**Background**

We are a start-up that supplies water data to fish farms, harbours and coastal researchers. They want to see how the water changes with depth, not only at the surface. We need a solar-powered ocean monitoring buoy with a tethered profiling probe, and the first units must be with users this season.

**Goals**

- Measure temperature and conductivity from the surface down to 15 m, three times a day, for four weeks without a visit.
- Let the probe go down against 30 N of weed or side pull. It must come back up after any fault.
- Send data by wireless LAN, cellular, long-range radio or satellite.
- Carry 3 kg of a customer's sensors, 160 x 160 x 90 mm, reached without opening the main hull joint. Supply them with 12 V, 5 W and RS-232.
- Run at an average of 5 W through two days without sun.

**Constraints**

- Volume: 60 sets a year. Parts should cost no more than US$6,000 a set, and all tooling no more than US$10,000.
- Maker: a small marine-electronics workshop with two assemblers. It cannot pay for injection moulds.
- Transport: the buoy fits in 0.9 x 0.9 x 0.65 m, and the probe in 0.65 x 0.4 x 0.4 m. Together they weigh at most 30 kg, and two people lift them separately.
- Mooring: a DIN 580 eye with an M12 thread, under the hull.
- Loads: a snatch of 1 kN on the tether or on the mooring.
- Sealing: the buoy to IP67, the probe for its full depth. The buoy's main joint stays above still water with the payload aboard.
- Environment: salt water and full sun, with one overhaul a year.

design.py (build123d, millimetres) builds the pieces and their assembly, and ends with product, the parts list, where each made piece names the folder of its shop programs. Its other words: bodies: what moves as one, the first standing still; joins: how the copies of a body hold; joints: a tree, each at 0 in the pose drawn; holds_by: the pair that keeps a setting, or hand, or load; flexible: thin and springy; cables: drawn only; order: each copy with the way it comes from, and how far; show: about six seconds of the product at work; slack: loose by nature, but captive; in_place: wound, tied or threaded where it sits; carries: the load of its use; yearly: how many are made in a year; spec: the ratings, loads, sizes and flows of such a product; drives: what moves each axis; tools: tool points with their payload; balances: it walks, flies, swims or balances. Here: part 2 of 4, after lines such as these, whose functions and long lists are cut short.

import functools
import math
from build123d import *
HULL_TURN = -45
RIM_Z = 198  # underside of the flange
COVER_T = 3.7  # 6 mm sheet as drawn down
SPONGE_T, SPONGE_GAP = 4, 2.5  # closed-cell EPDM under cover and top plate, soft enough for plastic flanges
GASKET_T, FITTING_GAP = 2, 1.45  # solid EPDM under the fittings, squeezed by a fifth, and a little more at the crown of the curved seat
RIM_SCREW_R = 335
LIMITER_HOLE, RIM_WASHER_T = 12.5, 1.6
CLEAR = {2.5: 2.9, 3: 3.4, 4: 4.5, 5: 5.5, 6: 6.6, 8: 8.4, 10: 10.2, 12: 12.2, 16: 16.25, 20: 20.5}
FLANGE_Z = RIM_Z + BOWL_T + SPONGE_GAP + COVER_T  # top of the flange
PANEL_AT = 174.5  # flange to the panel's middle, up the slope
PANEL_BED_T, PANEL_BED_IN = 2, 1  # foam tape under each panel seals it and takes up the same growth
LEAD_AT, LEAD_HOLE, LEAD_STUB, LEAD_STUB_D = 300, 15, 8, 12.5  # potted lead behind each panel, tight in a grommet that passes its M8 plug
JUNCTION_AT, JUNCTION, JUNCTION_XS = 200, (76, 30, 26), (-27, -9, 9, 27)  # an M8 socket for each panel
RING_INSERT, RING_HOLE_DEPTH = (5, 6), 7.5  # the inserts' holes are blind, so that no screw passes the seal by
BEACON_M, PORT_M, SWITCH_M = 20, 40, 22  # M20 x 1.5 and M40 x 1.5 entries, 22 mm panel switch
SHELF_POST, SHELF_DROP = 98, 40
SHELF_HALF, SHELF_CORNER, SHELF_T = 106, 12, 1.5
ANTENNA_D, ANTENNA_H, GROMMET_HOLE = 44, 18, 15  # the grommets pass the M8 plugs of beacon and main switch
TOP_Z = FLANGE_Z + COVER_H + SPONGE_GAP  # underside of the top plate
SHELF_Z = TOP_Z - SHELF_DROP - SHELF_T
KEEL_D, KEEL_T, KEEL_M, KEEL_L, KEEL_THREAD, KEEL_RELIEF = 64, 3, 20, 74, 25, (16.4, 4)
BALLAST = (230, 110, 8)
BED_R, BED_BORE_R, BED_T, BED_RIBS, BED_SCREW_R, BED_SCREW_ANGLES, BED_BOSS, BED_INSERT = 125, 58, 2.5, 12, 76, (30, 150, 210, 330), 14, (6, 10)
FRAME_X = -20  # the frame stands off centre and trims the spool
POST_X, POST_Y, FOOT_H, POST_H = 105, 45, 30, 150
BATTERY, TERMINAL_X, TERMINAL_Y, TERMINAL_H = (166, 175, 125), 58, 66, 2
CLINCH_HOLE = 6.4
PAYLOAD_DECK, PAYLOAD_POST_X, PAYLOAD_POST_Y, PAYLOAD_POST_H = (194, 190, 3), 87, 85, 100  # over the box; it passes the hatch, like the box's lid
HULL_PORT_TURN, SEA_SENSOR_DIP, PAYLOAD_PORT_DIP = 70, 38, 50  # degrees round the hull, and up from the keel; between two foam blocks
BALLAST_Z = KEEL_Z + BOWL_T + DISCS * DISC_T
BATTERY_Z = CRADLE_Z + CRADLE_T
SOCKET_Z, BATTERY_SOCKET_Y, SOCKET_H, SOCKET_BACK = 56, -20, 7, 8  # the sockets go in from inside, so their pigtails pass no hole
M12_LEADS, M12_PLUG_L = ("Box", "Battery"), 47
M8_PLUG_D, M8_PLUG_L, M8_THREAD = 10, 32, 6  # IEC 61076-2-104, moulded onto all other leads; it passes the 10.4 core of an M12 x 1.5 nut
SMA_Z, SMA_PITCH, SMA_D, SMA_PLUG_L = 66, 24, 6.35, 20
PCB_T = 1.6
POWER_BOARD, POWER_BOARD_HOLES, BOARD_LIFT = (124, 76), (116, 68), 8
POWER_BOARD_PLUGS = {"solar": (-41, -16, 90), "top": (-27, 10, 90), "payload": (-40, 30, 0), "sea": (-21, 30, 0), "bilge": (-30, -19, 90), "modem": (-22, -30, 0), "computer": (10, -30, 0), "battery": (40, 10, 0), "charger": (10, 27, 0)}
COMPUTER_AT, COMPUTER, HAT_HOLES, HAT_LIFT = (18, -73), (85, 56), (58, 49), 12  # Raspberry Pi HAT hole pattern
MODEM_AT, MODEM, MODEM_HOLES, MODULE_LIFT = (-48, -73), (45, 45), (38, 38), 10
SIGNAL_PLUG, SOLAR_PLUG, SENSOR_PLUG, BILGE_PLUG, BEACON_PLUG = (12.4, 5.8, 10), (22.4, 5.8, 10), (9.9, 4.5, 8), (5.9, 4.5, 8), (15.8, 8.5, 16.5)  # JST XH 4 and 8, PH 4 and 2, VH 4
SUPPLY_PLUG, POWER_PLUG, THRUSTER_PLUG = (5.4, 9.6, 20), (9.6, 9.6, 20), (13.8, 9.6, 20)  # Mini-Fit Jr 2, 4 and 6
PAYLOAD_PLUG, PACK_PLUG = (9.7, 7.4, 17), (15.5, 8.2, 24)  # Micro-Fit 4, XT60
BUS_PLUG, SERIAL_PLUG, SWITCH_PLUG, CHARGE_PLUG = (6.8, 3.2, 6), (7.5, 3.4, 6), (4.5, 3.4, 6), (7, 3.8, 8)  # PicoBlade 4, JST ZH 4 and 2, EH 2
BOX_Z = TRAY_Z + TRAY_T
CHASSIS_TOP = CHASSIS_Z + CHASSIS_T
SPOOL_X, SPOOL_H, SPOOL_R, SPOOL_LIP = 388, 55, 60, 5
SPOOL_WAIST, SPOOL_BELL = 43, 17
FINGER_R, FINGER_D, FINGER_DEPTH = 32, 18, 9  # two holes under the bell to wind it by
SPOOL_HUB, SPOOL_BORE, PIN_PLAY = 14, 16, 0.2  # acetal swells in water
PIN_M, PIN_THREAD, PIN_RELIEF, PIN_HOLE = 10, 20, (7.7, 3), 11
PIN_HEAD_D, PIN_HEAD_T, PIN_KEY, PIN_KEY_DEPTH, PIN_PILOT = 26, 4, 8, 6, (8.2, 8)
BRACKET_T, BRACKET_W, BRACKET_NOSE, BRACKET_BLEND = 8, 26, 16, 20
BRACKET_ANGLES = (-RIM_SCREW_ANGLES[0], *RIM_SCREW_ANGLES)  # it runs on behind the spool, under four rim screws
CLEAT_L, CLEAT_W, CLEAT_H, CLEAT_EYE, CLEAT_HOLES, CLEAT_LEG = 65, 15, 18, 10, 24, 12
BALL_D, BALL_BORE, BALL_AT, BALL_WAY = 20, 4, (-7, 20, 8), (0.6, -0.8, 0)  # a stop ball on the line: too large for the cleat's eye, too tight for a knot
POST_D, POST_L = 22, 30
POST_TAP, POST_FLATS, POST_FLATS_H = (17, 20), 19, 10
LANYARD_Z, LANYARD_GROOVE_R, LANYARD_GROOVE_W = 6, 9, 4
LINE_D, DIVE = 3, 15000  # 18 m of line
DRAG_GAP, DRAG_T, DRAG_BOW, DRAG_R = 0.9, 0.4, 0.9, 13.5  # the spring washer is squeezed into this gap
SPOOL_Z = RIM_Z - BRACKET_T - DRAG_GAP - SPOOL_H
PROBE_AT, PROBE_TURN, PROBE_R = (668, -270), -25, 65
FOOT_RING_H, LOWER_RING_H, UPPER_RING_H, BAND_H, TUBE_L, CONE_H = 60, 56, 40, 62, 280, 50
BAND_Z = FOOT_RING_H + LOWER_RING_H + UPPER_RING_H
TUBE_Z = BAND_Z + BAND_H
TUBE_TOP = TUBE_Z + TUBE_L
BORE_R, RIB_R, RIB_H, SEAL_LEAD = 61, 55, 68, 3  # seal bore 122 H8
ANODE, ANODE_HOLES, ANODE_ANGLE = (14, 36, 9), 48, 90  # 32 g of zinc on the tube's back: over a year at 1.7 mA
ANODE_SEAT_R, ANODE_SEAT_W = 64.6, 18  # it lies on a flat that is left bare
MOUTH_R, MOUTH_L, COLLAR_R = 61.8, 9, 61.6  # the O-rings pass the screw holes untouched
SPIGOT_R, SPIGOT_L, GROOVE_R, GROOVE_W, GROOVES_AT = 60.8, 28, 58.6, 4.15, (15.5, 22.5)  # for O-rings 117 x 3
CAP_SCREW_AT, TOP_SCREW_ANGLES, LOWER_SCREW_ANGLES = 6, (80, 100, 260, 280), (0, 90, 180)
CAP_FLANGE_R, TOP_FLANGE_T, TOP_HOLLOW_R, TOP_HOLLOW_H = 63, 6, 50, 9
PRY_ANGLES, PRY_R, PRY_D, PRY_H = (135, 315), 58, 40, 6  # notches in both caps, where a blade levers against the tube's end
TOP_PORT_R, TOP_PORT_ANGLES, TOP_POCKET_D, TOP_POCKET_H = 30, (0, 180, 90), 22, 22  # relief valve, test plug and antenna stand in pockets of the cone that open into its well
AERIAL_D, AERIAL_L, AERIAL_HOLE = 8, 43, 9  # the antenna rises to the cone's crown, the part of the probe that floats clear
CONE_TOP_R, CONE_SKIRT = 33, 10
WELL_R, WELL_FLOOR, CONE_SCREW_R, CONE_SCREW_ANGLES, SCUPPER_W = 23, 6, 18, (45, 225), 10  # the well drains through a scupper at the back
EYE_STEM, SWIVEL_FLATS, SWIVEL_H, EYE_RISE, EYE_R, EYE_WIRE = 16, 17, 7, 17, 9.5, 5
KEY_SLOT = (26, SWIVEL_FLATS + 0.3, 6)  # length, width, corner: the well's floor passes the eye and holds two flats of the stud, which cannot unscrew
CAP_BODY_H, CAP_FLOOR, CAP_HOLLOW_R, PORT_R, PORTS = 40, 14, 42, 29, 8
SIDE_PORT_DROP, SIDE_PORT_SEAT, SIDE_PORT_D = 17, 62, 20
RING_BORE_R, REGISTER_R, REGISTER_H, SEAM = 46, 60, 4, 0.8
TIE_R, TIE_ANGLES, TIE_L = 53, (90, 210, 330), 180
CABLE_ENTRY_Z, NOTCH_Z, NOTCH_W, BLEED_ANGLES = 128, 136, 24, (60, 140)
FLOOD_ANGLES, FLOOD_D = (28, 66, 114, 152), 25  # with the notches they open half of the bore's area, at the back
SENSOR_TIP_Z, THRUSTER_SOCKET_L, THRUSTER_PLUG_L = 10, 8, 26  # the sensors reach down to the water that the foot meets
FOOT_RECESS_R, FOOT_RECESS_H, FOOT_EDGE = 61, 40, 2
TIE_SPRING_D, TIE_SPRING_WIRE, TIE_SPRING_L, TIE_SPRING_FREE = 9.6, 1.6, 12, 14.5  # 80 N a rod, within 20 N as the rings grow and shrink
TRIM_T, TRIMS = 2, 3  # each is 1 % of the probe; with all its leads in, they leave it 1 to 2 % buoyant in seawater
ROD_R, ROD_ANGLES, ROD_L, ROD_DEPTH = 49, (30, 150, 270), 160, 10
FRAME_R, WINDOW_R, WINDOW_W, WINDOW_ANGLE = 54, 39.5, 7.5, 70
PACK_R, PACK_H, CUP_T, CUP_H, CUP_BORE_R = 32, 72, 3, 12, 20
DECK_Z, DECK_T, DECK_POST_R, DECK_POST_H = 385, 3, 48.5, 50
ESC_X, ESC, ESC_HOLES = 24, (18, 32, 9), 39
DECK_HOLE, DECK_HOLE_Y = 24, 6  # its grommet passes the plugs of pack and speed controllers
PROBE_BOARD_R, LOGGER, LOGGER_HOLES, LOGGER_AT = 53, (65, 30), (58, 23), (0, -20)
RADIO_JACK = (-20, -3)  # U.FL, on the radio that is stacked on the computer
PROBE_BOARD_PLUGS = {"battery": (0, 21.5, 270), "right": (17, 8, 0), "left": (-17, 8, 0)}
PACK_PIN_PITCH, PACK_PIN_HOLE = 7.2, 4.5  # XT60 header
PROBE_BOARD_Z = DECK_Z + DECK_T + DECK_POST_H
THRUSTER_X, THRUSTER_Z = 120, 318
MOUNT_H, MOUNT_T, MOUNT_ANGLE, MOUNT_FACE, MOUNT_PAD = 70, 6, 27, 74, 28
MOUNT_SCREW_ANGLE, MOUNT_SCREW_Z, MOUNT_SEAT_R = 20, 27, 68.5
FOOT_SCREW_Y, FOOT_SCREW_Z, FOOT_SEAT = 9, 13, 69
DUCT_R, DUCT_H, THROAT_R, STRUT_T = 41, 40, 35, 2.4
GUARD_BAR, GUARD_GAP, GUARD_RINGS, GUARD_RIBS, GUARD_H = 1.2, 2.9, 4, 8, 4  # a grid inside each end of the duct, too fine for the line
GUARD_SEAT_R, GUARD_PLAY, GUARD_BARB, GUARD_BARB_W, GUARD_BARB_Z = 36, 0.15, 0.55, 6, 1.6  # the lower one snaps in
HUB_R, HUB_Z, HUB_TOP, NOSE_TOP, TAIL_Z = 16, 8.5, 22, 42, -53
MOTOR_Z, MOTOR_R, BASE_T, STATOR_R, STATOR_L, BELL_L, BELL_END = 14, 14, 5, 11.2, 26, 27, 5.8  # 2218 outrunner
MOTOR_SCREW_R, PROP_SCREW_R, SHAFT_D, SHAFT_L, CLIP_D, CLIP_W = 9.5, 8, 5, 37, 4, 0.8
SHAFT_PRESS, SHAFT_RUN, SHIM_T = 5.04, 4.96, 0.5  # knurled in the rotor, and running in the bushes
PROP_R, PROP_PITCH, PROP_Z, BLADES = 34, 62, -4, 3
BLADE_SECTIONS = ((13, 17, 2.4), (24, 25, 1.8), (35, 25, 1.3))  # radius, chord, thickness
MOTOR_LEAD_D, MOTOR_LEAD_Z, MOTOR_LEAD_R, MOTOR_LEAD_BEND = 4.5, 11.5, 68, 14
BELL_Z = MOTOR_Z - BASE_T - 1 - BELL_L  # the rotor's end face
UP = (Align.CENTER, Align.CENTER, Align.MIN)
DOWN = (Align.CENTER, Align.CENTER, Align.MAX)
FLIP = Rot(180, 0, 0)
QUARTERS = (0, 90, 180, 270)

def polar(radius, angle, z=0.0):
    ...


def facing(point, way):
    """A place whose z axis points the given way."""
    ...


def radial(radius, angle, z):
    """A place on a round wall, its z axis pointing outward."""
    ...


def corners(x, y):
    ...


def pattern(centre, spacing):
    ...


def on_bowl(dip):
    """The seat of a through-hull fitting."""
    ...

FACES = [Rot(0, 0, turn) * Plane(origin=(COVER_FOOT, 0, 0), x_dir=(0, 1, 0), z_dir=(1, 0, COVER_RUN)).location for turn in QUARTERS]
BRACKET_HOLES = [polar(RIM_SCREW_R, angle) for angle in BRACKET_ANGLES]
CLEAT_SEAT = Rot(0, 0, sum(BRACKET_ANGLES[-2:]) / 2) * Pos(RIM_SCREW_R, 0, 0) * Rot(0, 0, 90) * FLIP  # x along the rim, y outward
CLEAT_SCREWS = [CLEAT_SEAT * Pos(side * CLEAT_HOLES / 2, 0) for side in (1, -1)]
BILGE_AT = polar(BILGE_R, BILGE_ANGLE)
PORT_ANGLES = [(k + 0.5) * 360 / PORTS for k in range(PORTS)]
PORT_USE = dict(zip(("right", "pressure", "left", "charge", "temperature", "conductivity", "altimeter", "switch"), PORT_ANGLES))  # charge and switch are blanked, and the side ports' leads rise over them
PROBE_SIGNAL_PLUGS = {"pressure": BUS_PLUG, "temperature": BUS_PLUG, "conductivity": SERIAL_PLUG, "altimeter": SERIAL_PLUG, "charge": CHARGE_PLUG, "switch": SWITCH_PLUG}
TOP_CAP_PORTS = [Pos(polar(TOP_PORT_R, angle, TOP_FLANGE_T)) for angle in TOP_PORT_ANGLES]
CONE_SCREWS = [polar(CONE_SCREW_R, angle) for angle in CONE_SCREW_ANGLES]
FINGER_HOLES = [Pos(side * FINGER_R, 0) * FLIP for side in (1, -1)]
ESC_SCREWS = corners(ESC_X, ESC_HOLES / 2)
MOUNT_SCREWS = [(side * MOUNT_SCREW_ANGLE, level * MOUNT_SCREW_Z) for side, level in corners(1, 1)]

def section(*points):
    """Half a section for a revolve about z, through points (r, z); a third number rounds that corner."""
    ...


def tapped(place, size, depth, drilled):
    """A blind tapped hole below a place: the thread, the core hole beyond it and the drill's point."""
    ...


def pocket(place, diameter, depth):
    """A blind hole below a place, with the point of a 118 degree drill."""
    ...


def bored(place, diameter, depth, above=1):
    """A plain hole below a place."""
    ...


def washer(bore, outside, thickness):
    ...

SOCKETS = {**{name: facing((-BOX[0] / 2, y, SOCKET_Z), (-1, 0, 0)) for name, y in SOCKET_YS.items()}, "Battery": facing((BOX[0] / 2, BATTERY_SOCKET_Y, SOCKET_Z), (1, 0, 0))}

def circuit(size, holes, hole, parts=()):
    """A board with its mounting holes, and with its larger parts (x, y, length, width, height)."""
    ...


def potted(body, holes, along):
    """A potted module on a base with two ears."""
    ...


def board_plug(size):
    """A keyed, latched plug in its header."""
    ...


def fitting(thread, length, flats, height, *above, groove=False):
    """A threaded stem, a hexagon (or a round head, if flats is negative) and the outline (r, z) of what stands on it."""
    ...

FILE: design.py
def make_lead_plug():
    r = M8_PLUG_D / 2
    return fitting(8, M8_THREAD, -M8_PLUG_D, 2, (r - 0.2, 2), (r - 0.2, M8_PLUG_L - 10), (3, M8_PLUG_L), (0, M8_PLUG_L))


def make_box_plug():
    return fitting(12, 8, -20, 6, (9.5, 6), (9.5, 32), (6, M12_PLUG_L), (0, M12_PLUG_L))


def make_coax_jack():
    return fitting(SMA_D, 15, 9.5, 2.5, (2, 2.5), (2, 6), (0, 6))


def make_coax_plug():
    with BuildPart() as plug:
        add(hexagon(8, 8))
        Cylinder(2.6, SMA_PLUG_L, align=UP)
        Cylinder(SMA_D / 2, 6, align=UP, mode=Mode.SUBTRACT)
    return plug.part


def grommet(hole, wall):
    r = hole / 2
    with BuildPart() as ring:
        revolve(section((r - 1.5, -1.5), (r + 2, -1.5), (r + 2, 0), (r, 0), (r, wall), (r + 2, wall), (r + 2, wall + 1.5), (r - 1.5, wall + 1.5)), axis=Axis.Z)
    return ring.part


def make_grommet():
    return grommet(GROMMET_HOLE, SHELF_T)


def make_panel_grommet():
    return grommet(LEAD_HOLE, COVER_T)


# ==== Spool


def make_spool_bracket():
    """An arc under the rim screws, with a nose for the spool and two threads for the cleat."""
    edge = math.sqrt((RIM_SCREW_R + BRACKET_W / 2) ** 2 - BRACKET_NOSE**2)
    with BuildPart() as bracket:
        with BuildSketch() as plan:
            SlotArc(Edge.make_circle(RIM_SCREW_R, start_angle=BRACKET_ANGLES[0], end_angle=BRACKET_ANGLES[-1]), BRACKET_W)
            with Locations((SPOOL_X, 0)):
                Rectangle(SPOOL_X - RIM_SCREW_R, 2 * BRACKET_NOSE, align=(Align.MAX, Align.CENTER))
                Circle(BRACKET_NOSE)
            fillet([plan.vertices().sort_by_distance((edge, side * BRACKET_NOSE, 0))[0] for side in (1, -1)], BRACKET_BLEND)
            for centres, diameter in ((BRACKET_HOLES, CLEAR[6]), ([(SPOOL_X, 0)], PIN_HOLE), ([place.position for place in CLEAT_SCREWS], 5)):
                with Locations(*centres):
                    Circle(diameter / 2, mode=Mode.SUBTRACT)
        extrude(amount=BRACKET_T)
    return bracket.part


def make_cleat():
    """A horn on two legs, with an eye for the line between them."""
    tip, root = CLEAT_L / 2, (CLEAT_HOLES + CLEAT_LEG) / 2 + 2
    with BuildPart() as cleat:
        for x, width, height in ((-tip, 6, 4), (-root, CLEAT_W, CLEAT_H - CLEAT_EYE), (root, CLEAT_W, CLEAT_H - CLEAT_EYE), (tip, 6, 4)):
            with BuildSketch(Plane.YZ.offset(x)):
                with Locations((0, CLEAT_H - height / 2)):
                    RectangleRounded(width, height, 1.5)
        loft(ruled=True)
        with GridLocations(CLEAT_HOLES, 0, 2, 1):
            Cylinder(CLEAT_LEG / 2, CLEAT_EYE + 1, align=UP)
            with Locations((0, 0, CLEAT_H)):
                CounterSinkHole(CLEAR[5] / 2, 5.6, counter_sink_angle=90)
    return cleat.part


def make_stop_ball():
    with BuildPart() as ball:
        Sphere(BALL_D / 2)
        Hole(BALL_BORE / 2)
    return ball.part


def make_spool():
    bore, recess, top = SPOOL_BORE / 2, PIN_HEAD_D / 2 + 1, SPOOL_H - SPOOL_LIP
    with BuildPart() as spool:
        with BuildSketch(Plane.XZ):
            with BuildLine():
                Polyline((SPOOL_WAIST, SPOOL_BELL), (SPOOL_HUB, SPOOL_BELL), (SPOOL_HUB, top), (SPOOL_R - 1, top), (SPOOL_R, top + 1), (SPOOL_R, SPOOL_H - 1), (SPOOL_R - 1, SPOOL_H), (bore + 0.5, SPOOL_H), (bore, SPOOL_H - 0.5), (bore, PIN_HEAD_T + 1), (recess, PIN_HEAD_T + 1), (recess, 0), (SPOOL_R - 1, 0), (SPOOL_R, 1), (SPOOL_R, 3))
                RadiusArc((SPOOL_R, 3), (SPOOL_WAIST, SPOOL_BELL), 30)
            make_face()
        revolve(axis=Axis.Z)
        add([pocket(place, FINGER_D, FINGER_DEPTH) for place in FINGER_HOLES], mode=Mode.SUBTRACT)
    return spool.part


def make_drag_washer():
    """A bowed spring washer, drawn a little into both faces that it presses."""
    r = DRAG_R + 0.5
    with BuildPart() as spring:
        with BuildSketch(Plane.XZ):
            with BuildLine():
                for z in (0, DRAG_T):
                    SagittaArc((-r, z), (r, z), DRAG_BOW)
                for side in (1, -1):
                    Line((side * r, 0), (side * r, DRAG_T))
            make_face()
        extrude(amount=r + 1, both=True)
        Cylinder(DRAG_R, 4 * DRAG_BOW, mode=Mode.INTERSECT)
        Hole(SPOOL_BORE / 2 + 0.5)
    return spring.part


def make_line_coil():
    with BuildPart() as coil:
        turns = (SPOOL_H - SPOOL_LIP - SPOOL_BELL) // LINE_D
        with BuildSketch(Plane.XZ):
            Polygon((SPOOL_HUB, 0), (SPOOL_WAIST - 1.2, 0), (SPOOL_WAIST - 1.2, turns * LINE_D), (SPOOL_HUB, turns * LINE_D), align=None)
            with Locations(*[(SPOOL_WAIST - LINE_D / 2, (k + 0.5) * LINE_D) for k in range(turns)]):
                Circle(LINE_D / 2 - 0.05)
        revolve(axis=Axis.Z)
    return coil.part


PIN_L = RIM_Z - BRACKET_T - SPOOL_Z - PIN_HEAD_T - 1  # head to shoulder


def make_spool_pin():
    """Its shoulder lies on z = 0; a hexagon key holds it from below."""
    r, head, end, crest = (SPOOL_BORE - PIN_PLAY) / 2, PIN_HEAD_D / 2, -PIN_L - PIN_HEAD_T, PIN_M / 2
    root, relief, pilot = PIN_RELIEF[0] / 2, PIN_RELIEF[1], PIN_PILOT[0] / 2
    with BuildPart() as pin:
        revolve(section((pilot, end), (head - 0.5, end), (head, end + 0.5), (head, -PIN_L), (r, -PIN_L), (r, -0.4), (r - 0.4, 0), (root, 0), (root, relief), (crest, relief), (crest, PIN_THREAD - crest + root), (root, PIN_THREAD),
                        (0, PIN_THREAD), (0, end + PIN_PILOT[1] + pilot * math.tan(math.radians(20))), (pilot, end + PIN_PILOT[1])), axis=Axis.Z)
        with Locations((0, 0, end)):
            add(hexagon(PIN_KEY, PIN_KEY_DEPTH), mode=Mode.SUBTRACT)
    return pin.part


def make_spool_post():
    """The pin's cap nut; the lanyard is tied in its groove."""
    r, low, high = POST_D / 2, LANYARD_Z - LANYARD_GROOVE_W / 2, LANYARD_Z + LANYARD_GROOVE_W / 2
    with BuildPart() as post:
        revolve(section((0, 0), (r - 0.5, 0), (r, 0.5), (r, low), (LANYARD_GROOVE_R, low), (LANYARD_GROOVE_R, high), (r, high), (r, POST_L, 3), (0, POST_L)), axis=Axis.Z)
        add(tapped(FLIP, PIN_M, *POST_TAP), mode=Mode.SUBTRACT)
        with Locations(*[(0, side * (POST_FLATS / 2 + 2), POST_L) for side in (1, -1)]):
            Box(POST_D, 4, POST_FLATS_H, align=DOWN, mode=Mode.SUBTRACT)
    return post.part


# ==== Probe housing


def make_probe_tube():
    """Its foot lies on z = 0. The rib stiffens it and takes the blind screws of mounts and anode, with 3.4 mm of metal under each."""
    low, high = (THRUSTER_Z - TUBE_Z + side * RIB_H / 2 for side in (-1, 1))
    mouth, r = ((MOUTH_R + 0.3, 0), (MOUTH_R, 0.3), (MOUTH_R, MOUTH_L), (BORE_R, MOUTH_L + SEAL_LEAD)), PROBE_R
    with BuildPart() as tube:
        revolve(section((r - 0.4, 0), (r, 0.4), (r, TUBE_L - 0.4), (r - 0.4, TUBE_L), *[(radius, TUBE_L - z) for radius, z in mouth], (BORE_R, high + 6), (RIB_R, high), (RIB_R, low), (BORE_R, low - 6), *reversed(mouth)), axis=Axis.Z)
        add([bored(radial(r, angle, z), CLEAR[4], 6) for angle, z in TUBE_HOLES], mode=Mode.SUBTRACT)
        add([tapped(radial(r, angle, z), 3, *TUBE_TAP) for angle, z in TUBE_TAPS], mode=Mode.SUBTRACT)
        with BuildSketch(Plane(ANODE_SEAT)):
            SlotCenterToCenter(ANODE_HOLES, ANODE_SEAT_W, rotation=90)
        extrude(amount=1, mode=Mode.SUBTRACT)
    return tube.part


TUBE_HOLES = [(angle, TUBE_L - CAP_SCREW_AT) for angle in TOP_SCREW_ANGLES] + [(angle, CAP_SCREW_AT) for angle in LOWER_SCREW_ANGLES]
TUBE_TAPS = [(side + angle, THRUSTER_Z - TUBE_Z + z) for side in (0, 180) for angle, z in MOUNT_SCREWS] + [(ANODE_ANGLE, THRUSTER_Z - TUBE_Z + side * ANODE_HOLES / 2) for side in (1, -1)]
ANODE_SEAT = radial(ANODE_SEAT_R, ANODE_ANGLE, THRUSTER_Z - TUBE_Z)
TUBE_TAP, CAP_TAP, ROD_TAP, EYE_TAP = (5.3, 6.1), (10, 12), (12, 15), (18, 20)  # threaded and drilled depths


def make_anode():
    """Zinc, cast on a strap with two ears."""
    return potted(ANODE, ANODE_HOLES, 90)


def spigot(way):
    """The outline of a cap's plug with its two seal grooves, from the flange on z = 0 along way."""
    points = [(COLLAR_R, 0), (COLLAR_R, MOUTH_L - 0.5), (SPIGOT_R, MOUTH_L + 0.5)]
    for middle in GROOVES_AT:
        near, far = middle - GROOVE_W / 2, middle + GROOVE_W / 2
        points += [(SPIGOT_R, near), (GROOVE_R, near), (GROOVE_R, far), (SPIGOT_R, far)]
    return [(r, way * z) for r, z in (*points, (SPIGOT_R, SPIGOT_L - 1), (SPIGOT_R - 0.6, SPIGOT_L))]


def pry_notch(angle):
    with BuildPart() as notch:
        with Locations(polar(PRY_R + PRY_D / 2, angle)):
            Cylinder(PRY_D / 2, PRY_H)
    return notch.part


def make_top_cap():
    """The tube's end lies on z = 0."""
    roof, top = TOP_HOLLOW_H - SPIGOT_L, Pos(0, 0, TOP_FLANGE_T)
    with BuildPart() as cap:
        revolve(section((0, TOP_FLANGE_T), (CAP_FLANGE_R - 0.5, TOP_FLANGE_T), (CAP_FLANGE_R, TOP_FLANGE_T - 0.5), (CAP_FLANGE_R, 0), *spigot(-1), (TOP_HOLLOW_R, -SPIGOT_L), (TOP_HOLLOW_R, roof), (0, roof)), axis=Axis.Z)
        add([tapped(radial(COLLAR_R, angle, -CAP_SCREW_AT), 4, *CAP_TAP) for angle in TOP_SCREW_ANGLES], mode=Mode.SUBTRACT)
        add([tapped(top, 8, *EYE_TAP), *[tapped(top * Pos(centre), 4, *ROD_TAP) for centre in CONE_SCREWS]], mode=Mode.SUBTRACT)
        add([bored(place, 10, TOP_FLANGE_T - roof + 1) for place in TOP_CAP_PORTS], mode=Mode.SUBTRACT)  # tapped M10
        add([pry_notch(angle) for angle in PRY_ANGLES], mode=Mode.SUBTRACT)
    return cap.part


def make_lower_cap():
    """The tube's end lies on z = 0."""
    floor = CAP_FLOOR - CAP_BODY_H
    with BuildPart() as cap:
        revolve(section((0, -CAP_BODY_H), (CAP_FLANGE_R - 1, -CAP_BODY_H), (CAP_FLANGE_R, 1 - CAP_BODY_H), (CAP_FLANGE_R, 0), *spigot(1), (CAP_HOLLOW_R + 0.5, SPIGOT_L), (CAP_HOLLOW_R, SPIGOT_L - 0.5), (CAP_HOLLOW_R, floor), (0, floor)), axis=Axis.Z)
        add([bored(Pos(polar(PORT_R, angle, floor)), CLEAR[10], CAP_FLOOR) for angle in PORT_ANGLES], mode=Mode.SUBTRACT)  # M10 penetrators
        for angle in (0, 180):
            seat = radial(SIDE_PORT_SEAT, angle, -SIDE_PORT_DROP)
            add([bored(seat, SIDE_PORT_D, 0, 5), bored(seat, 10, SIDE_PORT_SEAT - CAP_HOLLOW_R + 2)], mode=Mode.SUBTRACT)
        add([tapped(radial(COLLAR_R, angle, CAP_SCREW_AT), 4, *CAP_TAP) for angle in LOWER_SCREW_ANGLES], mode=Mode.SUBTRACT)
        add([tapped(Pos(polar(ROD_R, angle, SPIGOT_L)), 5, *ROD_TAP) for angle in ROD_ANGLES], mode=Mode.SUBTRACT)
        add([tapped(Pos(polar(TIE_R, angle, -CAP_BODY_H)) * FLIP, 5, *ROD_TAP) for angle in TIE_ANGLES], mode=Mode.SUBTRACT)
        add([pry_notch(angle) for angle in PRY_ANGLES], mode=Mode.SUBTRACT)
    return cap.part


def make_top_cone():
    """A solid float over the top cap, with a well for the tether eye."""
    skirt, floor = CAP_FLANGE_R + 0.2, TOP_FLANGE_T + WELL_FLOOR
    with BuildPart() as cone:
        revolve(section((skirt, 0.3), (PROBE_R, 0.3), (PROBE_R, CONE_SKIRT, 12), (CONE_TOP_R, CONE_H, 5), (WELL_R + 1.5, CONE_H), (WELL_R, CONE_H - 1.5), (WELL_R, floor), (0, floor), (0, TOP_FLANGE_T), (skirt, TOP_FLANGE_T)), axis=Axis.Z)
        with BuildSketch():
            RectangleRounded(*KEY_SLOT)
            with Locations(*CONE_SCREWS):
                Circle(CLEAR[4] / 2)
            with Locations(polar(TOP_PORT_R + PROBE_R / 2, TOP_PORT_ANGLES[-1])):
                Rectangle(PROBE_R, SCUPPER_W, rotation=TOP_PORT_ANGLES[-1])
        extrude(amount=floor, mode=Mode.SUBTRACT)
        add([pocket(place * FLIP, TOP_POCKET_D, TOP_POCKET_H) for place in TOP_CAP_PORTS], mode=Mode.SUBTRACT)
        add(bored(TOP_CAP_PORTS[-1] * FLIP, AERIAL_HOLE, CONE_H), mode=Mode.SUBTRACT)
    return cone.part


def stack_ring(height, *foot):
    """A ring of the flooded sensor bay: a register on top, and a recess below unless foot gives another outline."""
    foot = foot or ((RING_BORE_R, REGISTER_H + 0.3), (REGISTER_R + 0.15, REGISTER_H + 0.3), (REGISTER_R + 0.15, 0), (PROBE_R - SEAM, 0), (PROBE_R, SEAM))
    with BuildPart() as ring:
        revolve(section(*foot, (PROBE_R, height - SEAM), (PROBE_R - SEAM, height), (REGISTER_R, height), (REGISTER_R, height + REGISTER_H - 0.6), (REGISTER_R - 0.6, height + REGISTER_H), (RING_BORE_R, height + REGISTER_H)), axis=Axis.Z)
        with Locations(*[polar(TIE_R, angle) for angle in TIE_ANGLES]):
            Hole(CLEAR[5] / 2)
    return ring.part


def ring_notch(angle, z):
    """A slot through a ring's wall, from its top down to a round end about z."""
    with BuildPart() as slot:
        with BuildSketch(Plane.XY.offset(1)):
            SlotCenterPoint((0, NOTCH_W), (0, 0), NOTCH_W)
        extrude(amount=RING_BORE_R - PROBE_R - 4)
    return radial(PROBE_R, angle, z) * slot.part


# Band and upper ring slide on and off past the side fittings and the motors' leads
UPPER_RING_NOTCHES = [(PORT_USE[side], NOTCH_Z - BAND_Z + UPPER_RING_H) for side in ("right", "left")]
BAND_NOTCHES = [(angle, BAND_H - SIDE_PORT_DROP) for angle in (0, 180)]
LOWER_RING_HOLES = [(angle, LOWER_RING_H / 2 + REGISTER_H / 2, FLOOD_D) for angle in FLOOD_ANGLES]
BAND_HOLES = [(angle, BAND_H - CAP_BODY_H - 5, 5) for angle in BLEED_ANGLES]


def make_upper_ring():
    with BuildPart() as ring:
        add(stack_ring(UPPER_RING_H))
        add([ring_notch(*notch) for notch in UPPER_RING_NOTCHES], mode=Mode.SUBTRACT)
    return ring.part


def make_lower_ring():
    with BuildPart() as ring:
        add(stack_ring(LOWER_RING_H))
        add([bored(radial(PROBE_R, angle, z), diameter, 22) for angle, z, diameter in LOWER_RING_HOLES], mode=Mode.SUBTRACT)
    return ring.part


def make_foot_ring():
    return stack_ring(FOOT_RING_H, (RING_BORE_R, FOOT_RECESS_H), (FOOT_RECESS_R, FOOT_RECESS_H), (FOOT_RECESS_R, 0), (PROBE_R - FOOT_EDGE, 0), (PROBE_R, FOOT_EDGE))


def make_band():
    """The green sleeve over the lower cap."""
    seat, sleeve, top = BAND_H - CAP_BODY_H, CAP_FLANGE_R + 0.2, BAND_H - 0.3
    with BuildPart() as band:
        revolve(section((RING_BORE_R, REGISTER_H + 0.3), (REGISTER_R + 0.15, REGISTER_H + 0.3), (REGISTER_R + 0.15, 0), (PROBE_R - SEAM, 0), (PROBE_R, SEAM), (PROBE_R, top), (sleeve, top), (sleeve, seat), (RING_BORE_R, seat)), axis=Axis.Z)
        with Locations(*[polar(TIE_R, angle) for angle in TIE_ANGLES]):
            Hole(CLEAR[5] / 2)
        add([bored(radial(PROBE_R, angle, z), diameter, 22) for angle, z, diameter in BAND_HOLES], mode=Mode.SUBTRACT)
        add([ring_notch(*notch) for notch in BAND_NOTCHES], mode=Mode.SUBTRACT)
    return band.part


def make_trim_weight():
    with BuildPart() as weight:
        add(washer(2 * RING_BORE_R, 2 * FOOT_RECESS_R - 1, TRIM_T))
        with Locations(*[polar(TIE_R, angle) for angle in TIE_ANGLES]):
            Hole(CLEAR[5] / 2)
    return weight.part


def make_tie_spring():
    """A coil spring as fitted."""
    return washer(TIE_SPRING_D - 2 * TIE_SPRING_WIRE, TIE_SPRING_D, TIE_SPRING_L)


def frame_disc():
    """A disc on the three rods, with four windows for the leads."""
    with BuildSketch() as disc:
        Circle(FRAME_R)
        for turn in QUARTERS:
            SlotArc(Edge.make_circle(WINDOW_R, start_angle=turn + 45 - WINDOW_ANGLE / 2 + 4, end_angle=turn + 45 + WINDOW_ANGLE / 2 - 4), WINDOW_W, mode=Mode.SUBTRACT)
        with Locations(*[polar(ROD_R, angle) for angle in ROD_ANGLES]):
            Circle(CLEAR[5] / 2, mode=Mode.SUBTRACT)
    return disc.sketch


def make_battery_cup():
    inside = PACK_R + 0.6
    with BuildPart() as cup:
        extrude(frame_disc(), CUP_T)
        revolve(section((inside, CUP_T), (inside + 2.5, CUP_T), (inside + 2.5, CUP_H), (inside + 1, CUP_H), (inside, CUP_H - 1)), axis=Axis.Z)
        Hole(CUP_BORE_R)
    return cup.part


DECK_TAPS = ESC_SCREWS + [tuple(polar(DECK_POST_R, angle))[:2] for angle in TIE_ANGLES]


def make_probe_deck():
    with BuildPart() as deck:
        extrude(frame_disc(), DECK_T)
        with Locations((0, DECK_HOLE_Y)):
            Hole(DECK_HOLE / 2)
        with Locations(*DECK_TAPS):
            Hole(1.5)
    return deck.part


def make_deck_grommet():
    return grommet(DECK_HOLE, DECK_T)


def make_probe_board():
    with BuildPart() as board:
        Cylinder(PROBE_BOARD_R, PCB_T, align=UP)
        with Locations(*[polar(DECK_POST_R, angle) for angle in TIE_ANGLES]):
            Hole(1.6)
        with Locations(*pattern(LOGGER_AT, LOGGER_HOLES)):
            Hole(1.35)
        with Locations(PROBE_BOARD_PLUGS["battery"][:2]), GridLocations(0, PACK_PIN_PITCH, 1, 2):
            Hole(PACK_PIN_HOLE / 2)
    return board.part


def make_probe_computer():
    return circuit(LOGGER, pattern((0, 0), LOGGER_HOLES), 2.7, ((-4, 0, 15, 15, 1.4), (13, 0, 12, 12, 1.8), (-25, 0, 12, 12, 1.5), (0, 11.5, 50, 5, MODULE_LIFT)))


def make_probe_radio():
    return circuit(LOGGER, pattern((0, 0), LOGGER_HOLES), 2.7, ((2, -3, 16, 16, 2.5), (*RADIO_JACK, 3, 3, 2.5), (0, 11.5, 50, 5, 2.5)))


def make_probe_battery():
    with BuildPart() as pack:
        Cylinder(PACK_R, PACK_H, align=UP)
        fillet(pack.edges().filter_by(GeomType.CIRCLE), 2)
    return pack.part


def make_speed_controller():
    return potted(ESC, ESC_HOLES, 90)


def port_fitting(*above):
    return fitting(10, 20, 16, 7, *above, groove=True)


def make_thruster_socket():
    return port_fitting((6, 7), (6, 7 + THRUSTER_SOCKET_L), (0, 7 + THRUSTER_SOCKET_L))


def make_thruster_plug():
    """Its sleeve screws onto the socket; it is fitted to the motor's lead once that is threaded through duct and mount."""
    with BuildPart() as plug:
        revolve(section((6, 0), (7.5, 0), (8, 0.5), (8, THRUSTER_PLUG_L - 6), (4.5, THRUSTER_PLUG_L), (0, THRUSTER_PLUG_L), (0, THRUSTER_SOCKET_L + 1), (6, THRUSTER_SOCKET_L + 1)), axis=Axis.Z)
    return plug.part


def make_blank_plug():
    return port_fitting()


def make_pressure_sensor():
    return port_fitting((7.5, 7), (7.5, 13, 1), (2, 13), (2, 11), (0, 11))


SENSOR_L = TUBE_Z - CAP_BODY_H - SENSOR_TIP_Z

def make_temperature_sensor():
    return port_fitting((7.5, 7), (7.5, 12), (4, 12), (4, SENSOR_L - 20), (1.5, SENSOR_L - 16), (1.5, SENSOR_L, 1), (0, SENSOR_L))


def make_conductivity_cell():
    """Water enters at the tip, passes the electrodes and leaves by the cross hole."""
    with BuildPart() as cell:
        add(port_fitting((7.5, 7), (7.5, 12), (5, 12), (5, SENSOR_L - 40), (7.5, SENSOR_L - 36), (7.5, SENSOR_L, 2), (4, SENSOR_L), (4, SENSOR_L - 30), (0, SENSOR_L - 30)))
        add(bored(facing((8, 0, SENSOR_L - 26), (1, 0, 0)), 6, 16), mode=Mode.SUBTRACT)
    return cell.part


def make_charge_connector():
    return port_fitting((4, 7), (4, 12), (7, 12), (7, 21, 2), (0, 21))


def make_altimeter():
    return port_fitting((5, 7), (5, 50), (9, 56), (9, 110, 2), (0, 110))


def make_test_plug():
    return port_fitting((6, 7), (6, 10), (7.5, 10), (7.5, 20, 2), (0, 20))


def make_relief_valve():
    return port_fitting((7.5, 7), (7.5, 15), (6, 15), (6, 16), (7.5, 16), (7.5, 19, 1), (0, 19))


def make_probe_antenna():
    return port_fitting((AERIAL_D / 2, 7), (AERIAL_D / 2, AERIAL_L, 3), (0, AERIAL_L))


def make_probe_switch():
    return port_fitting((5, 7), (5, 13), (3, 13), (3, 22), (0, 22))


def make_switch_knob():
    with BuildPart() as knob:
        revolve(section((3.03, 0), (11, 0, 7), (11, 21, 9), (0, 21), (0, 9), (3.03, 9)), axis=Axis.Z)
    return knob.part


def make_swivel_stud():
    return fitting(8, EYE_STEM, SWIVEL_FLATS, SWIVEL_H, (4, SWIVEL_H), (4, SWIVEL_H + 5), (0, SWIVEL_H + 5))


def make_swivel_bush():
    """It lines the eye, so that no stainless runs on stainless."""
    with BuildPart() as bush:
        revolve(section((4.05, 0.1), (8, 0.1), (8, 1), (5, 1), (5, 6), (4.05, 6)), axis=Axis.Z)
    return bush.part


def make_swivel_eye():
    """It stands on its bush, over the stud's hexagon."""
    with BuildPart() as eye:
        revolve(section((0, 1), (8, 1), (8, 9, 3), (0, 9)), axis=Axis.Z)
        with Locations(Location((0, 0, EYE_RISE), (90, 0, 0))):
            Torus(EYE_R, EYE_WIRE / 2)
        Cylinder(5, 6, align=UP, mode=Mode.SUBTRACT)
    return eye.part


# ==== Thrusters


def lead_way():
    """The channel for the motor's lead, from the hub to the foot of the mount, about the thruster's axis."""
    x = MOTOR_LEAD_R - THRUSTER_X
    with BuildPart() as channel:
        with BuildLine(Plane.XZ):
            FilletPolyline((-MOTOR_R + 2, MOTOR_LEAD_Z), (x, MOTOR_LEAD_Z), (x, -MOUNT_H), radius=MOTOR_LEAD_BEND)
        with BuildSketch(Plane.YZ.offset(-MOTOR_R + 2)):
            with Locations((0, MOTOR_LEAD_Z)):
                Circle(MOTOR_LEAD_D / 2 + 0.5)
        sweep()
    return channel.part


def make_thruster_mount():
    """The red saddle, about the probe's axis."""
    with BuildPart() as mount:
        with BuildSketch(Plane.XY.offset(-MOUNT_H / 2)):
            Circle(PROBE_R + MOUNT_T)
            Polygon((0, 0), polar(2 * PROBE_R, -MOUNT_ANGLE), polar(2 * PROBE_R, MOUNT_ANGLE), align=None, mode=Mode.INTERSECT)
            Rectangle(MOUNT_FACE, MOUNT_PAD, align=(Align.MIN, Align.CENTER))
            Circle(PROBE_R, mode=Mode.SUBTRACT)
        extrude(amount=MOUNT_H)
        with BuildSketch(Plane.YZ):
            RectangleRounded(2 * (PROBE_R + MOUNT_T) * math.sin(math.radians(MOUNT_ANGLE)) + 1, MOUNT_H, 5)
        extrude(amount=MOUNT_FACE, mode=Mode.INTERSECT)
        for angle, z in MOUNT_SCREWS:
            seat = radial(MOUNT_SEAT_R, angle, z)
            add([bored(seat, 7.5, 0, 4), bored(seat, CLEAR[3], MOUNT_T)], mode=Mode.SUBTRACT)
        for y, z in corners(FOOT_SCREW_Y, FOOT_SCREW_Z):
            seat = facing((FOOT_SEAT, y, z), (-1, 0, 0))
            add([bored(seat, 6.2, 0, 8), bored(seat, CLEAR[3], MOUNT_T)], mode=Mode.SUBTRACT)
        with BuildSketch(Plane.YZ.offset(PROBE_R - 1)):  # a window and a groove for the motor's lead
            with Locations((0, MOTOR_LEAD_Z - 7)):
                SlotCenterToCenter(14, MOTOR_LEAD_D + 1, rotation=90)
        extrude(amount=2 * MOUNT_T, mode=Mode.SUBTRACT)
        with Locations((MOTOR_LEAD_R - 2, 0, 0)):
            Box(9.5, MOTOR_LEAD_D + 1, MOUNT_H, align=DOWN, mode=Mode.SUBTRACT)
    return mount.part


def guard_grid(hub_r, rim_r):
    """Rings on ribs that run from one radius to the other."""
    with BuildSketch() as grid:
        for k in range(GUARD_RINGS, 0, -1):
            Circle(HUB_R + k * (GUARD_GAP + GUARD_BAR))
            Circle(HUB_R + k * (GUARD_GAP + GUARD_BAR) - GUARD_BAR, mode=Mode.SUBTRACT)
        with PolarLocations((hub_r + rim_r) / 2, GUARD_RIBS):
            Rectangle(rim_r - hub_r, GUARD_BAR)
    return grid.sketch


def guard_barb(play):
    """The section of the lower guard's barbs, or of their groove; z counts from the duct's end."""
    foot, tip = GUARD_SEAT_R - GUARD_PLAY - 0.3, GUARD_SEAT_R + GUARD_BARB + play
    return section((foot, GUARD_BARB_Z - play), (tip, GUARD_BARB_Z - play), (tip, GUARD_BARB_Z + 0.5 + play), (foot, GUARD_H))


def make_duct_guard():
    rim = GUARD_SEAT_R - GUARD_PLAY
    with BuildPart() as barb:
        revolve(guard_barb(0), axis=Axis.Z)
        Box(2 * DUCT_R, GUARD_BARB_W, 2 * GUARD_H, align=(Align.MIN, Align.CENTER, Align.CENTER), mode=Mode.INTERSECT)
    with BuildPart() as guard:
        add(washer(2 * (rim - GUARD_BAR), 2 * rim, GUARD_H))
        extrude(guard_grid(HUB_R + GUARD_GAP + GUARD_BAR / 2, rim - GUARD_BAR / 2), GUARD_H)
        with PolarLocations(0, 4, 180 / GUARD_RIBS):  # between two ribs, where the rim gives
            add(barb.part)
    return guard.part


def make_duct():
    """Nozzle, struts, upper guard, motor hub and foot in one."""
    top, foot = DUCT_H / 2, MOUNT_FACE - THRUSTER_X
    with BuildSketch(Plane.XZ) as foil:
        with BuildLine():
            ThreePointArc((THROAT_R, 6), (THROAT_R + 0.7, 13), (DUCT_R - 3.6, top - 1.2))
            ThreePointArc((DUCT_R - 3.6, top - 1.2), (DUCT_R - 1.6, top), (DUCT_R, top - 2))
            ThreePointArc((DUCT_R, top - 2), (DUCT_R - 0.5, 0), (THROAT_R + 2.6, -top))
            Polyline((THROAT_R + 2.6, -top), (GUARD_SEAT_R, -top), (GUARD_SEAT_R, GUARD_H - top), (THROAT_R, GUARD_H - top), (THROAT_R, 6))
        make_face()
    with BuildPart() as duct:
        with BuildSketch(Plane.XY.offset(-top)):
            with Locations((foot, 0)):
                Rectangle(12, MOUNT_PAD, align=(Align.MIN, Align.CENTER))
            Circle(THROAT_R + 2.2, mode=Mode.SUBTRACT)
        extrude(amount=DUCT_H - 2)
        revolve(foil.sketch, axis=Axis.Z)
        for turn in QUARTERS:
            with BuildSketch(Plane.YZ.rotated((0, 0, turn))):
                with Locations((0, HUB_Z + 4)):
                    SlotOverall(*((11, 8) if turn == 180 else (8, STRUT_T)), rotation=90)
            extrude(amount=THROAT_R + 2.5)
        with Locations((0, 0, HUB_Z)):
            Cylinder(HUB_R, HUB_TOP - HUB_Z, align=UP)
        extrude(Pos(0, 0, HUB_Z) * guard_grid(HUB_R - 1, THROAT_R + 2), GUARD_H)
        revolve(Pos(0, 0, -top) * guard_barb(GUARD_PLAY), axis=Axis.Z, mode=Mode.SUBTRACT)
        add([bored(Pos(0, 0, MOTOR_Z), 2 * MOTOR_R + 0.6, MOTOR_Z - HUB_Z, 0), bored(Pos(0, 0, HUB_Z), 2 * HUB_R + 3, 5, 0), bored(Pos(0, 0, HUB_TOP), 12, HUB_TOP)], mode=Mode.SUBTRACT)
        add([bored(Pos(polar(MOTOR_SCREW_R, turn + 45, HUB_TOP)), CLEAR[3], 10) for turn in QUARTERS], mode=Mode.SUBTRACT)
        add([bored(Pos(polar(MOTOR_SCREW_R, turn, HUB_TOP)), 6, 4) for turn in (45, 225)], mode=Mode.SUBTRACT)
        add([bored(facing((foot, y, z), (-1, 0, 0)), 4, 6.5) for y, z in corners(FOOT_SCREW_Y, FOOT_SCREW_Z)], mode=Mode.SUBTRACT)  # heat-set inserts
        add(lead_way(), mode=Mode.SUBTRACT)
        with Locations((-MOTOR_R - 3, 0, MOTOR_LEAD_Z)):  # the lead follows the stator up into the hub through this notch
            Box(10, MOTOR_LEAD_D, MOTOR_LEAD_Z, align=DOWN, mode=Mode.SUBTRACT)
    return duct.part


def make_nose_cone():
    height = NOSE_TOP - HUB_TOP
    with BuildPart() as nose:
        with BuildSketch(Plane.XZ):
            with BuildLine():
                Polyline((0, height), (0, -2), (5.2, -2), (5.7, -1.5), (5.7, 0), (HUB_R, 0))
                Spline((HUB_R, 0), (11, 0.65 * height), (0, height), tangents=((0, 1), (-1, 0)))
            make_face()
        revolve(axis=Axis.Z)
        for turn in (135, 315):
            seat = Pos(polar(MOTOR_SCREW_R, turn, 4))
            add([bored(seat, 6, 0, height), bored(seat, CLEAR[3], 4)], mode=Mode.SUBTRACT)
    return nose.part


def propeller(hand):
    """Three blades on a hub that sleeves the motor's bell; hand is 1 for right and -1 for left."""
    top = HUB_Z - 2
    with BuildPart() as blade:
        for radius, chord, thickness in BLADE_SECTIONS:
            with BuildSketch(Plane.YZ.offset(radius)):
                with Locations((0, PROP_Z)):
                    SlotOverall(chord, thickness, rotation=hand * math.degrees(math.atan(PROP_PITCH / (2 * math.pi * radius))))
        loft()
        Cylinder(PROP_R, DUCT_H, mode=Mode.INTERSECT)
    with BuildPart() as prop:
        revolve(section((0, TAIL_Z), (HUB_R - 4, TAIL_Z, 8), (HUB_R + 0.5, BELL_Z - 12, 40), (HUB_R + 0.5, top), (0, top)), axis=Axis.Z)
        with PolarLocations(0, BLADES):
            add(blade.part)
        revolve(section((0, BELL_Z), (MOTOR_R + 0.3, BELL_Z), (MOTOR_R + 0.3, top - 0.6), (MOTOR_R + 0.9, top), (0, top)), axis=Axis.Z, mode=Mode.SUBTRACT)
        for side in (1, -1):
            seat = Pos(side * PROP_SCREW_R, 0, BELL_Z - 5) * FLIP
            add([bored(seat, 6.2, 0, -TAIL_Z), bored(seat, CLEAR[3], 5)], mode=Mode.SUBTRACT)
    return prop.part


def make_right_propeller():
    return propeller(1)


def make_left_propeller():
    return propeller(-1)


def make_thruster_stator():
    """Base, bearing tube and potted winding; the mounting face lies on z = 0."""
    with BuildPart() as stator:
        revolve(section((3.5, 0), (MOTOR_R, 0), (MOTOR_R, -BASE_T), (6, -BASE_T), (6, -BASE_T - 3), (STATOR_R, -BASE_T - 3, 1), (STATOR_R, -STATOR_L, 1), (3.5, -STATOR_L)), axis=Axis.Z)
        add([bored(Pos(polar(MOTOR_SCREW_R, turn + 45)), 3, BASE_T) for turn in QUARTERS], mode=Mode.SUBTRACT)
    return stator.part


def make_thruster_rotor():
    """The bell with its magnets, over their epoxy skin; its end face lies on z = 0."""
    with BuildPart() as rotor:
        revolve(section((SHAFT_D / 2, 0), (MOTOR_R - 0.5, 0), (MOTOR_R, 0.5), (MOTOR_R, BELL_L), (STATOR_R + 0.4, BELL_L), (STATOR_R + 0.4, BELL_END), (SHAFT_D / 2, BELL_END)), axis=Axis.Z)
        add([bored(Pos(side * PROP_SCREW_R, 0) * FLIP, 3, BELL_END) for side in (1, -1)], mode=Mode.SUBTRACT)
    return rotor.part


CLIP_Z = MOTOR_Z + 1.1 + SHIM_T - BELL_Z  # the clip's groove, up the shaft


def make_thruster_shaft():
    press, run = SHAFT_PRESS / 2, SHAFT_RUN / 2
    with BuildPart() as shaft:
        revolve(section((0, 0), (press - 0.3, 0), (press, 0.8), (press, BELL_END), (run, BELL_END + 0.5), (run, CLIP_Z), (CLIP_D / 2, CLIP_Z), (CLIP_D / 2, CLIP_Z + CLIP_W), (run, CLIP_Z + CLIP_W), (run, SHAFT_L - 0.4), (run - 0.4, SHAFT_L), (0, SHAFT_L)), axis=Axis.Z)
    return shaft.part


def make_thruster_bush():
    with BuildPart() as bush:
        revolve(section((2.5, 1), (5.5, 1), (5.5, 0), (3.5, 0), (3.5, -3.5), (3.3, -4), (2.5, -4)), axis=Axis.Z)
    return bush.part


def make_shaft_clip():
    """DIN 6799 4."""
    with BuildPart() as clip:
        add(washer(CLIP_D, 9, 0.7))
        with BuildSketch():
            Polygon((0, -1.67), (1.5, -1.67), (5, -2.6), (5, 2.6), (1.5, 1.67), (0, 1.67), align=None)
        extrude(amount=0.7, mode=Mode.SUBTRACT)
    return clip.part


# ==== Standard parts


def hexagon(flats, height):
    with BuildPart() as prism:
        with BuildSketch():
            RegularPolygon(flats / 2, 6, major_radius=False)
        extrude(amount=height)
    return prism.part


@functools.cache
def screw(kind, size, length):
    """ISO 4762 socket, ISO 7380 button or flanged, or ISO 10642 countersunk screw, with its hexagon socket."""
    r, lead = size / 2, min(0.12 * size, 0.6)
    if kind == "socket":
        head, top, key = {2.5: 2.25, 3: 2.75, 4: 3.5, 6: 5}[size], size, {2.5: 2, 3: 2.5, 4: 3, 6: 5}[size]
        outline = ((r, 0), (head, 0), (head, 0.9 * top), (0.9 * head, top), (0, top))
    elif kind == "button":
        head, top, key = {3: 2.85, 4: 3.8, 5: 4.75, 6: 5.25}[size], 0.55 * size, {3: 2, 4: 2.5, 5: 3, 6: 4}[size]
        outline = ((r, 0), (head, 0), (head, 0.15 * top), (0.8 * head, 0.72 * top, 0.5 * size), (0.45 * head, top), (0, top))
    elif kind == "flanged":
        (flange, edge, key), top = {3: (3.45, 0.7, 2), 6: (6.8, 1.2, 4)}[size], 0.55 * size
        outline = ((r, 0), (flange, 0), (flange, edge), (0.85 * size, edge), (0.7 * size, 0.76 * top, 0.4 * size), (0.45 * size, top), (0, top))
    else:
        top, key = 0, {4: 2.5, 5: 3}[size]
        outline = ((r, -0.62 * size), (1.12 * size, 0), (0, 0))
    with BuildPart() as body:
        revolve(section((0, -length), (r - lead, -length), (r, lead - length), *outline), axis=Axis.Z)
        with Locations((0, 0, top - 0.4 * size)):
            add(hexagon(key, size), mode=Mode.SUBTRACT)
    return body.part


@functools.cache
def nut(size, flats, height, collar=0):
    """A hexagon nut, with the collar of a nylon insert if this is given."""
    with BuildPart() as body:
        add(hexagon(flats, height))
        revolve(section((0, 0), (flats / 2, 0), (0.58 * flats, 0.05 * flats), (0.58 * flats, height - 0.05 * flats), (flats / 2, height), (0, height)), axis=Axis.Z, mode=Mode.INTERSECT)
        if collar:
            Cylinder(0.46 * flats, height + collar, align=UP)
        Hole(size / 2)
    return body.part


STANDOFFS = {2.5: (5, 5), 3: (5.5, 6), 4: (7, 10), 6: (10, 12)}  # across flats, depth of the thread


@functools.cache
def standoff(size, length, stud=0):
    flats, depth = STANDOFFS[size]
    with BuildPart() as body:
        add(hexagon(flats, length))
        add(bored(Pos(0, 0, length), size, depth), mode=Mode.SUBTRACT)
        if stud:
            Cylinder(size / 2, stud, align=DOWN)
        else:
            add(bored(FLIP, size, depth), mode=Mode.SUBTRACT)
    return body.part


def rod(size, length):
    with BuildPart() as body:
        Cylinder(size / 2, length, align=DOWN)
        chamfer(body.edges().filter_by(GeomType.CIRCLE), 0.6)
    return body.part


def o_ring(bore, cord):
    with BuildPart() as ring:
        Torus((bore + cord) / 2, cord / 2)
    return ring.part


def make_clinch_nut():
    with BuildPart() as body:
        revolve(section((2.5, -0.9), (CLINCH_HOLE / 2, -0.9), (CLINCH_HOLE / 2, 0), (4.35, 0), (4.35, 2), (2.5, 2)), axis=Axis.Z)
    return body.part


def insert(size, outside, length):
    with BuildPart() as body:
        revolve(section((size / 2, 0), (outside / 2, 0), (outside / 2, -length), (size / 2, -length)), axis=Axis.Z)
    return body.part


def make_insert():
    return insert(3, 4, 5)


def make_bed_insert():
    return insert(5, *BED_INSERT)


def make_hatch_insert():
    return insert(4, *RING_INSERT)


def make_bed_screw():
    return screw("button", 5, 16)


def make_cleat_screw():
    return screw("sunk", 5, 25)


def make_panel_washer():
    return washer(3.2, 9, 1)


def make_panel_nut():
    return nut(3, 5.5, 2.4, 1.6)


def make_payload_post():
    return standoff(6, PAYLOAD_POST_H)


def make_tie_washer():
    return washer(5.3, 10, 1)


def make_rim_screw():
    return screw("flanged", 6, 20)


def make_bracket_screw():
    return screw("flanged", 6, 30)


def make_handle_screw():
    return screw("socket", 6, 25)


def make_rim_nut():
    return nut(6, 10, 5.2, 1.8)


def make_rim_washer():
    return washer(6.4, 12, RIM_WASHER_T)


def make_gasket_limiter():
    return washer(6.4, 12, SPONGE_GAP)


def make_top_screw():
    return screw("sunk", 4, 16)


def make_screw_m4x12():
    return screw("button", 4, 12)


def make_screw_m4x8():
    return screw("button", 4, 8)


def make_sealing_washer():
    return washer(4.6, 9, 1)


def make_shelf_post():
    return standoff(4, SHELF_DROP)


def make_locknut_m12():
    return nut(12, 17, 4)


def make_locknut_m16():
    return nut(16, 19, 4)


def make_beacon_nut():
    return nut(BEACON_M, 26, 6)


def make_port_nut():
    return nut(PORT_M, 46, 5)


def make_switch_nut():
    return nut(SWITCH_M, 26, 3)


def make_coax_nut():
    return nut(SMA_D, 8, 2)


def make_keel_nut():
    return nut(KEEL_M, 30, 18, 6)


def make_frame_foot():
    return standoff(6, FOOT_H, 8)


def make_frame_post():
    return standoff(6, POST_H, 10)


def make_tray_screw():
    return screw("button", 6, 12)


def make_screw_m5x10():
    return screw("button", 5, 10)


def make_terminal_screw():
    return screw("button", 5, 8)


def make_lid_screw():
    return screw("socket", 4, 16)


def make_board_post():
    return standoff(3, BOARD_LIFT, 6)


def make_module_post():
    return standoff(2.5, MODULE_LIFT, 6)


def make_radio_post():
    return standoff(2.5, HAT_LIFT, 6)


def make_screw_m3x6():
    return screw("button", 3, 6)


def make_module_screw():
    return screw("socket", 2.5, 6)


def make_thrust_washer():
    return washer(SHAFT_D, 10, SHIM_T)


def make_cap_o_ring():
    return o_ring(117, 3)


def make_port_o_ring():
    return o_ring(11, 1.5)


def make_port_locknut():
    return nut(10, 16, 5)


def make_cap_screw():
    return screw("button", 4, 12)


def make_cone_screw():
    return screw("button", 4, 16)


def make_frame_rod():
    return rod(5, ROD_L)


def make_tie_rod():
    return rod(5, TIE_L)


def make_rod_nut():
    return nut(5, 8, 4.7)


def make_rod_locknut():
    return nut(5, 8, 4.7, 1.5)


def make_deck_post():
    return standoff(3, DECK_POST_H, 6)


def make_probe_module_post():
    return standoff(2.5, MODULE_LIFT, 6)


def make_probe_module_screw():
    return screw("socket", 2.5, 6)


def make_probe_module_nut():
    return nut(2.5, 5, 2)


def make_probe_screw():
    return screw("button", 3, 6)


def make_mount_screw():
    return screw("flanged", 3, 8)


def make_anode_screw():
    return screw("button", 3, 6)


def make_thruster_screw():
    return screw("socket", 3, 10)


def make_motor_screw():
    return screw("socket", 3, 8)


def make_nose_screw():
    return screw("socket", 3, 16)


def make_probe_signal_plug():
    return board_plug(SIGNAL_PLUG)


def make_probe_sensor_plug():
    return board_plug(BUS_PLUG)


def make_probe_serial_plug():
    return board_plug(SERIAL_PLUG)


def make_probe_power_plug():
    return board_plug(THRUSTER_PLUG)


def make_pack_plug():
    return board_plug(PACK_PLUG)


def make_charge_plug():
    return board_plug(CHARGE_PLUG)


def make_switch_plug():
    return board_plug(SWITCH_PLUG)


def make_propeller_screw():
    return screw("socket", 3, 10)


# ==== Places

HULL = Rot(0, 0, HULL_TURN)
COVER = HULL * Pos(0, 0, FLANGE_Z)
PANEL_SEATS = [COVER * face * Pos(0, PANEL_AT) for face in FACES]
PANELS = [seat * Pos(0, 0, PANEL_BED_T) for seat in PANEL_SEATS]
INSIDE = Pos(0, 0, -COVER_T) * FLIP  # from a face of the cover to its inner side
ON_GASKET, IN_SEAT = Pos(0, 0, FITTING_GAP), Pos(0, 0, (FITTING_GAP - GASKET_T) / 2)  # a fitting and its gasket, from their seat
TOP = HULL * Pos(0, 0, TOP_Z)
SHELF = HULL * Pos(0, 0, SHELF_Z)
FRAME = HULL * Pos(FRAME_X, 0, 0)
CASE = FRAME * Pos(0, 0, BOX_Z)
SPOOL = HULL * Pos(SPOOL_X, 0, 0)
BRACKET = HULL * Pos(0, 0, RIM_Z - BRACKET_T)
CLEAT = BRACKET * CLEAT_SEAT
STOP_BALL = CLEAT * facing(BALL_AT, BALL_WAY)
SEA_SENSOR, PAYLOAD_PORT = HULL * on_bowl(SEA_SENSOR_DIP), HULL * on_bowl(PAYLOAD_PORT_DIP)
BILGE_PROBE = HULL * Pos(BILGE_AT.X, BILGE_AT.Y, BALLAST_Z + BALLAST[2])
TERMINALS = [FRAME * Pos(TERMINAL_X, side * TERMINAL_Y, BATTERY_Z + BATTERY[2] + TERMINAL_H) for side in (1, -1)]
POWER_BOARD_TOP = CHASSIS_TOP + BOARD_LIFT + PCB_T
MODULE_TOP = CHASSIS_TOP + MODULE_LIFT + PCB_T
RADIO_TOP = MODULE_TOP + HAT_LIFT + PCB_T
BOX_PLUGS = {name: CASE * Pos(x, y, POWER_BOARD_TOP) * Rot(0, 0, turn) for name, (x, y, turn) in POWER_BOARD_PLUGS.items()}
SOCKET_SEATS = {name: CASE * place for name, place in SOCKETS.items()}
PLUG_SEATS = {name: seat * Pos(0, 0, SOCKET_H) for name, seat in SOCKET_SEATS.items()}
M8_LEADS = [name for name in SOCKETS if name not in M12_LEADS]
JUNCTION_SEAT = COVER * FACES[2] * Pos(0, JUNCTION_AT) * INSIDE
PAYLOAD_Z = BOX_Z + PAYLOAD_POST_H + PAYLOAD_DECK[2]
PROBE = Pos(*PROBE_AT) * Rot(0, 0, PROBE_TURN)
ANODE_PLACE = PROBE * Pos(0, 0, TUBE_Z) * ANODE_SEAT
CAP_UNDERSIDE = TUBE_Z - CAP_BODY_H
PORT = {name: PROBE * Pos(polar(PORT_R, angle, CAP_UNDERSIDE)) * Rot(0, 0, angle + 30) * FLIP for name, angle in PORT_USE.items()}
SWITCH_PORT, CHARGE_PORT = (PROBE * radial(SIDE_PORT_SEAT, angle, TUBE_Z - SIDE_PORT_DROP) for angle in (0, 180))
RELIEF_PORT, TEST_PORT, ANTENNA_PORT = (PROBE * Pos(0, 0, TUBE_TOP) * place * Rot(0, 0, angle + 30) for place, angle in zip(TOP_CAP_PORTS, TOP_PORT_ANGLES))
LEAD_PLUGS = {name: PROBE * Pos(polar(WINDOW_R, PORT_USE[name], PROBE_BOARD_Z)) * Rot(0, 0, PORT_USE[name] - 90) * FLIP for name in PROBE_SIGNAL_PLUGS}
DRIVE_PLUGS = {name: PROBE * Pos(x, y, PROBE_BOARD_Z) * Rot(0, 0, turn) * FLIP for name, (x, y, turn) in PROBE_BOARD_PLUGS.items()}
TIE_SPRING_Z = FOOT_RECESS_H - TRIMS * TRIM_T - TIE_SPRING_L
MOUNTS = [PROBE * Rot(0, 0, turn) * Pos(0, 0, THRUSTER_Z) for turn in (0, 180)]
THRUSTERS = [mount * Pos(THRUSTER_X, 0, 0) for mount in MOUNTS]
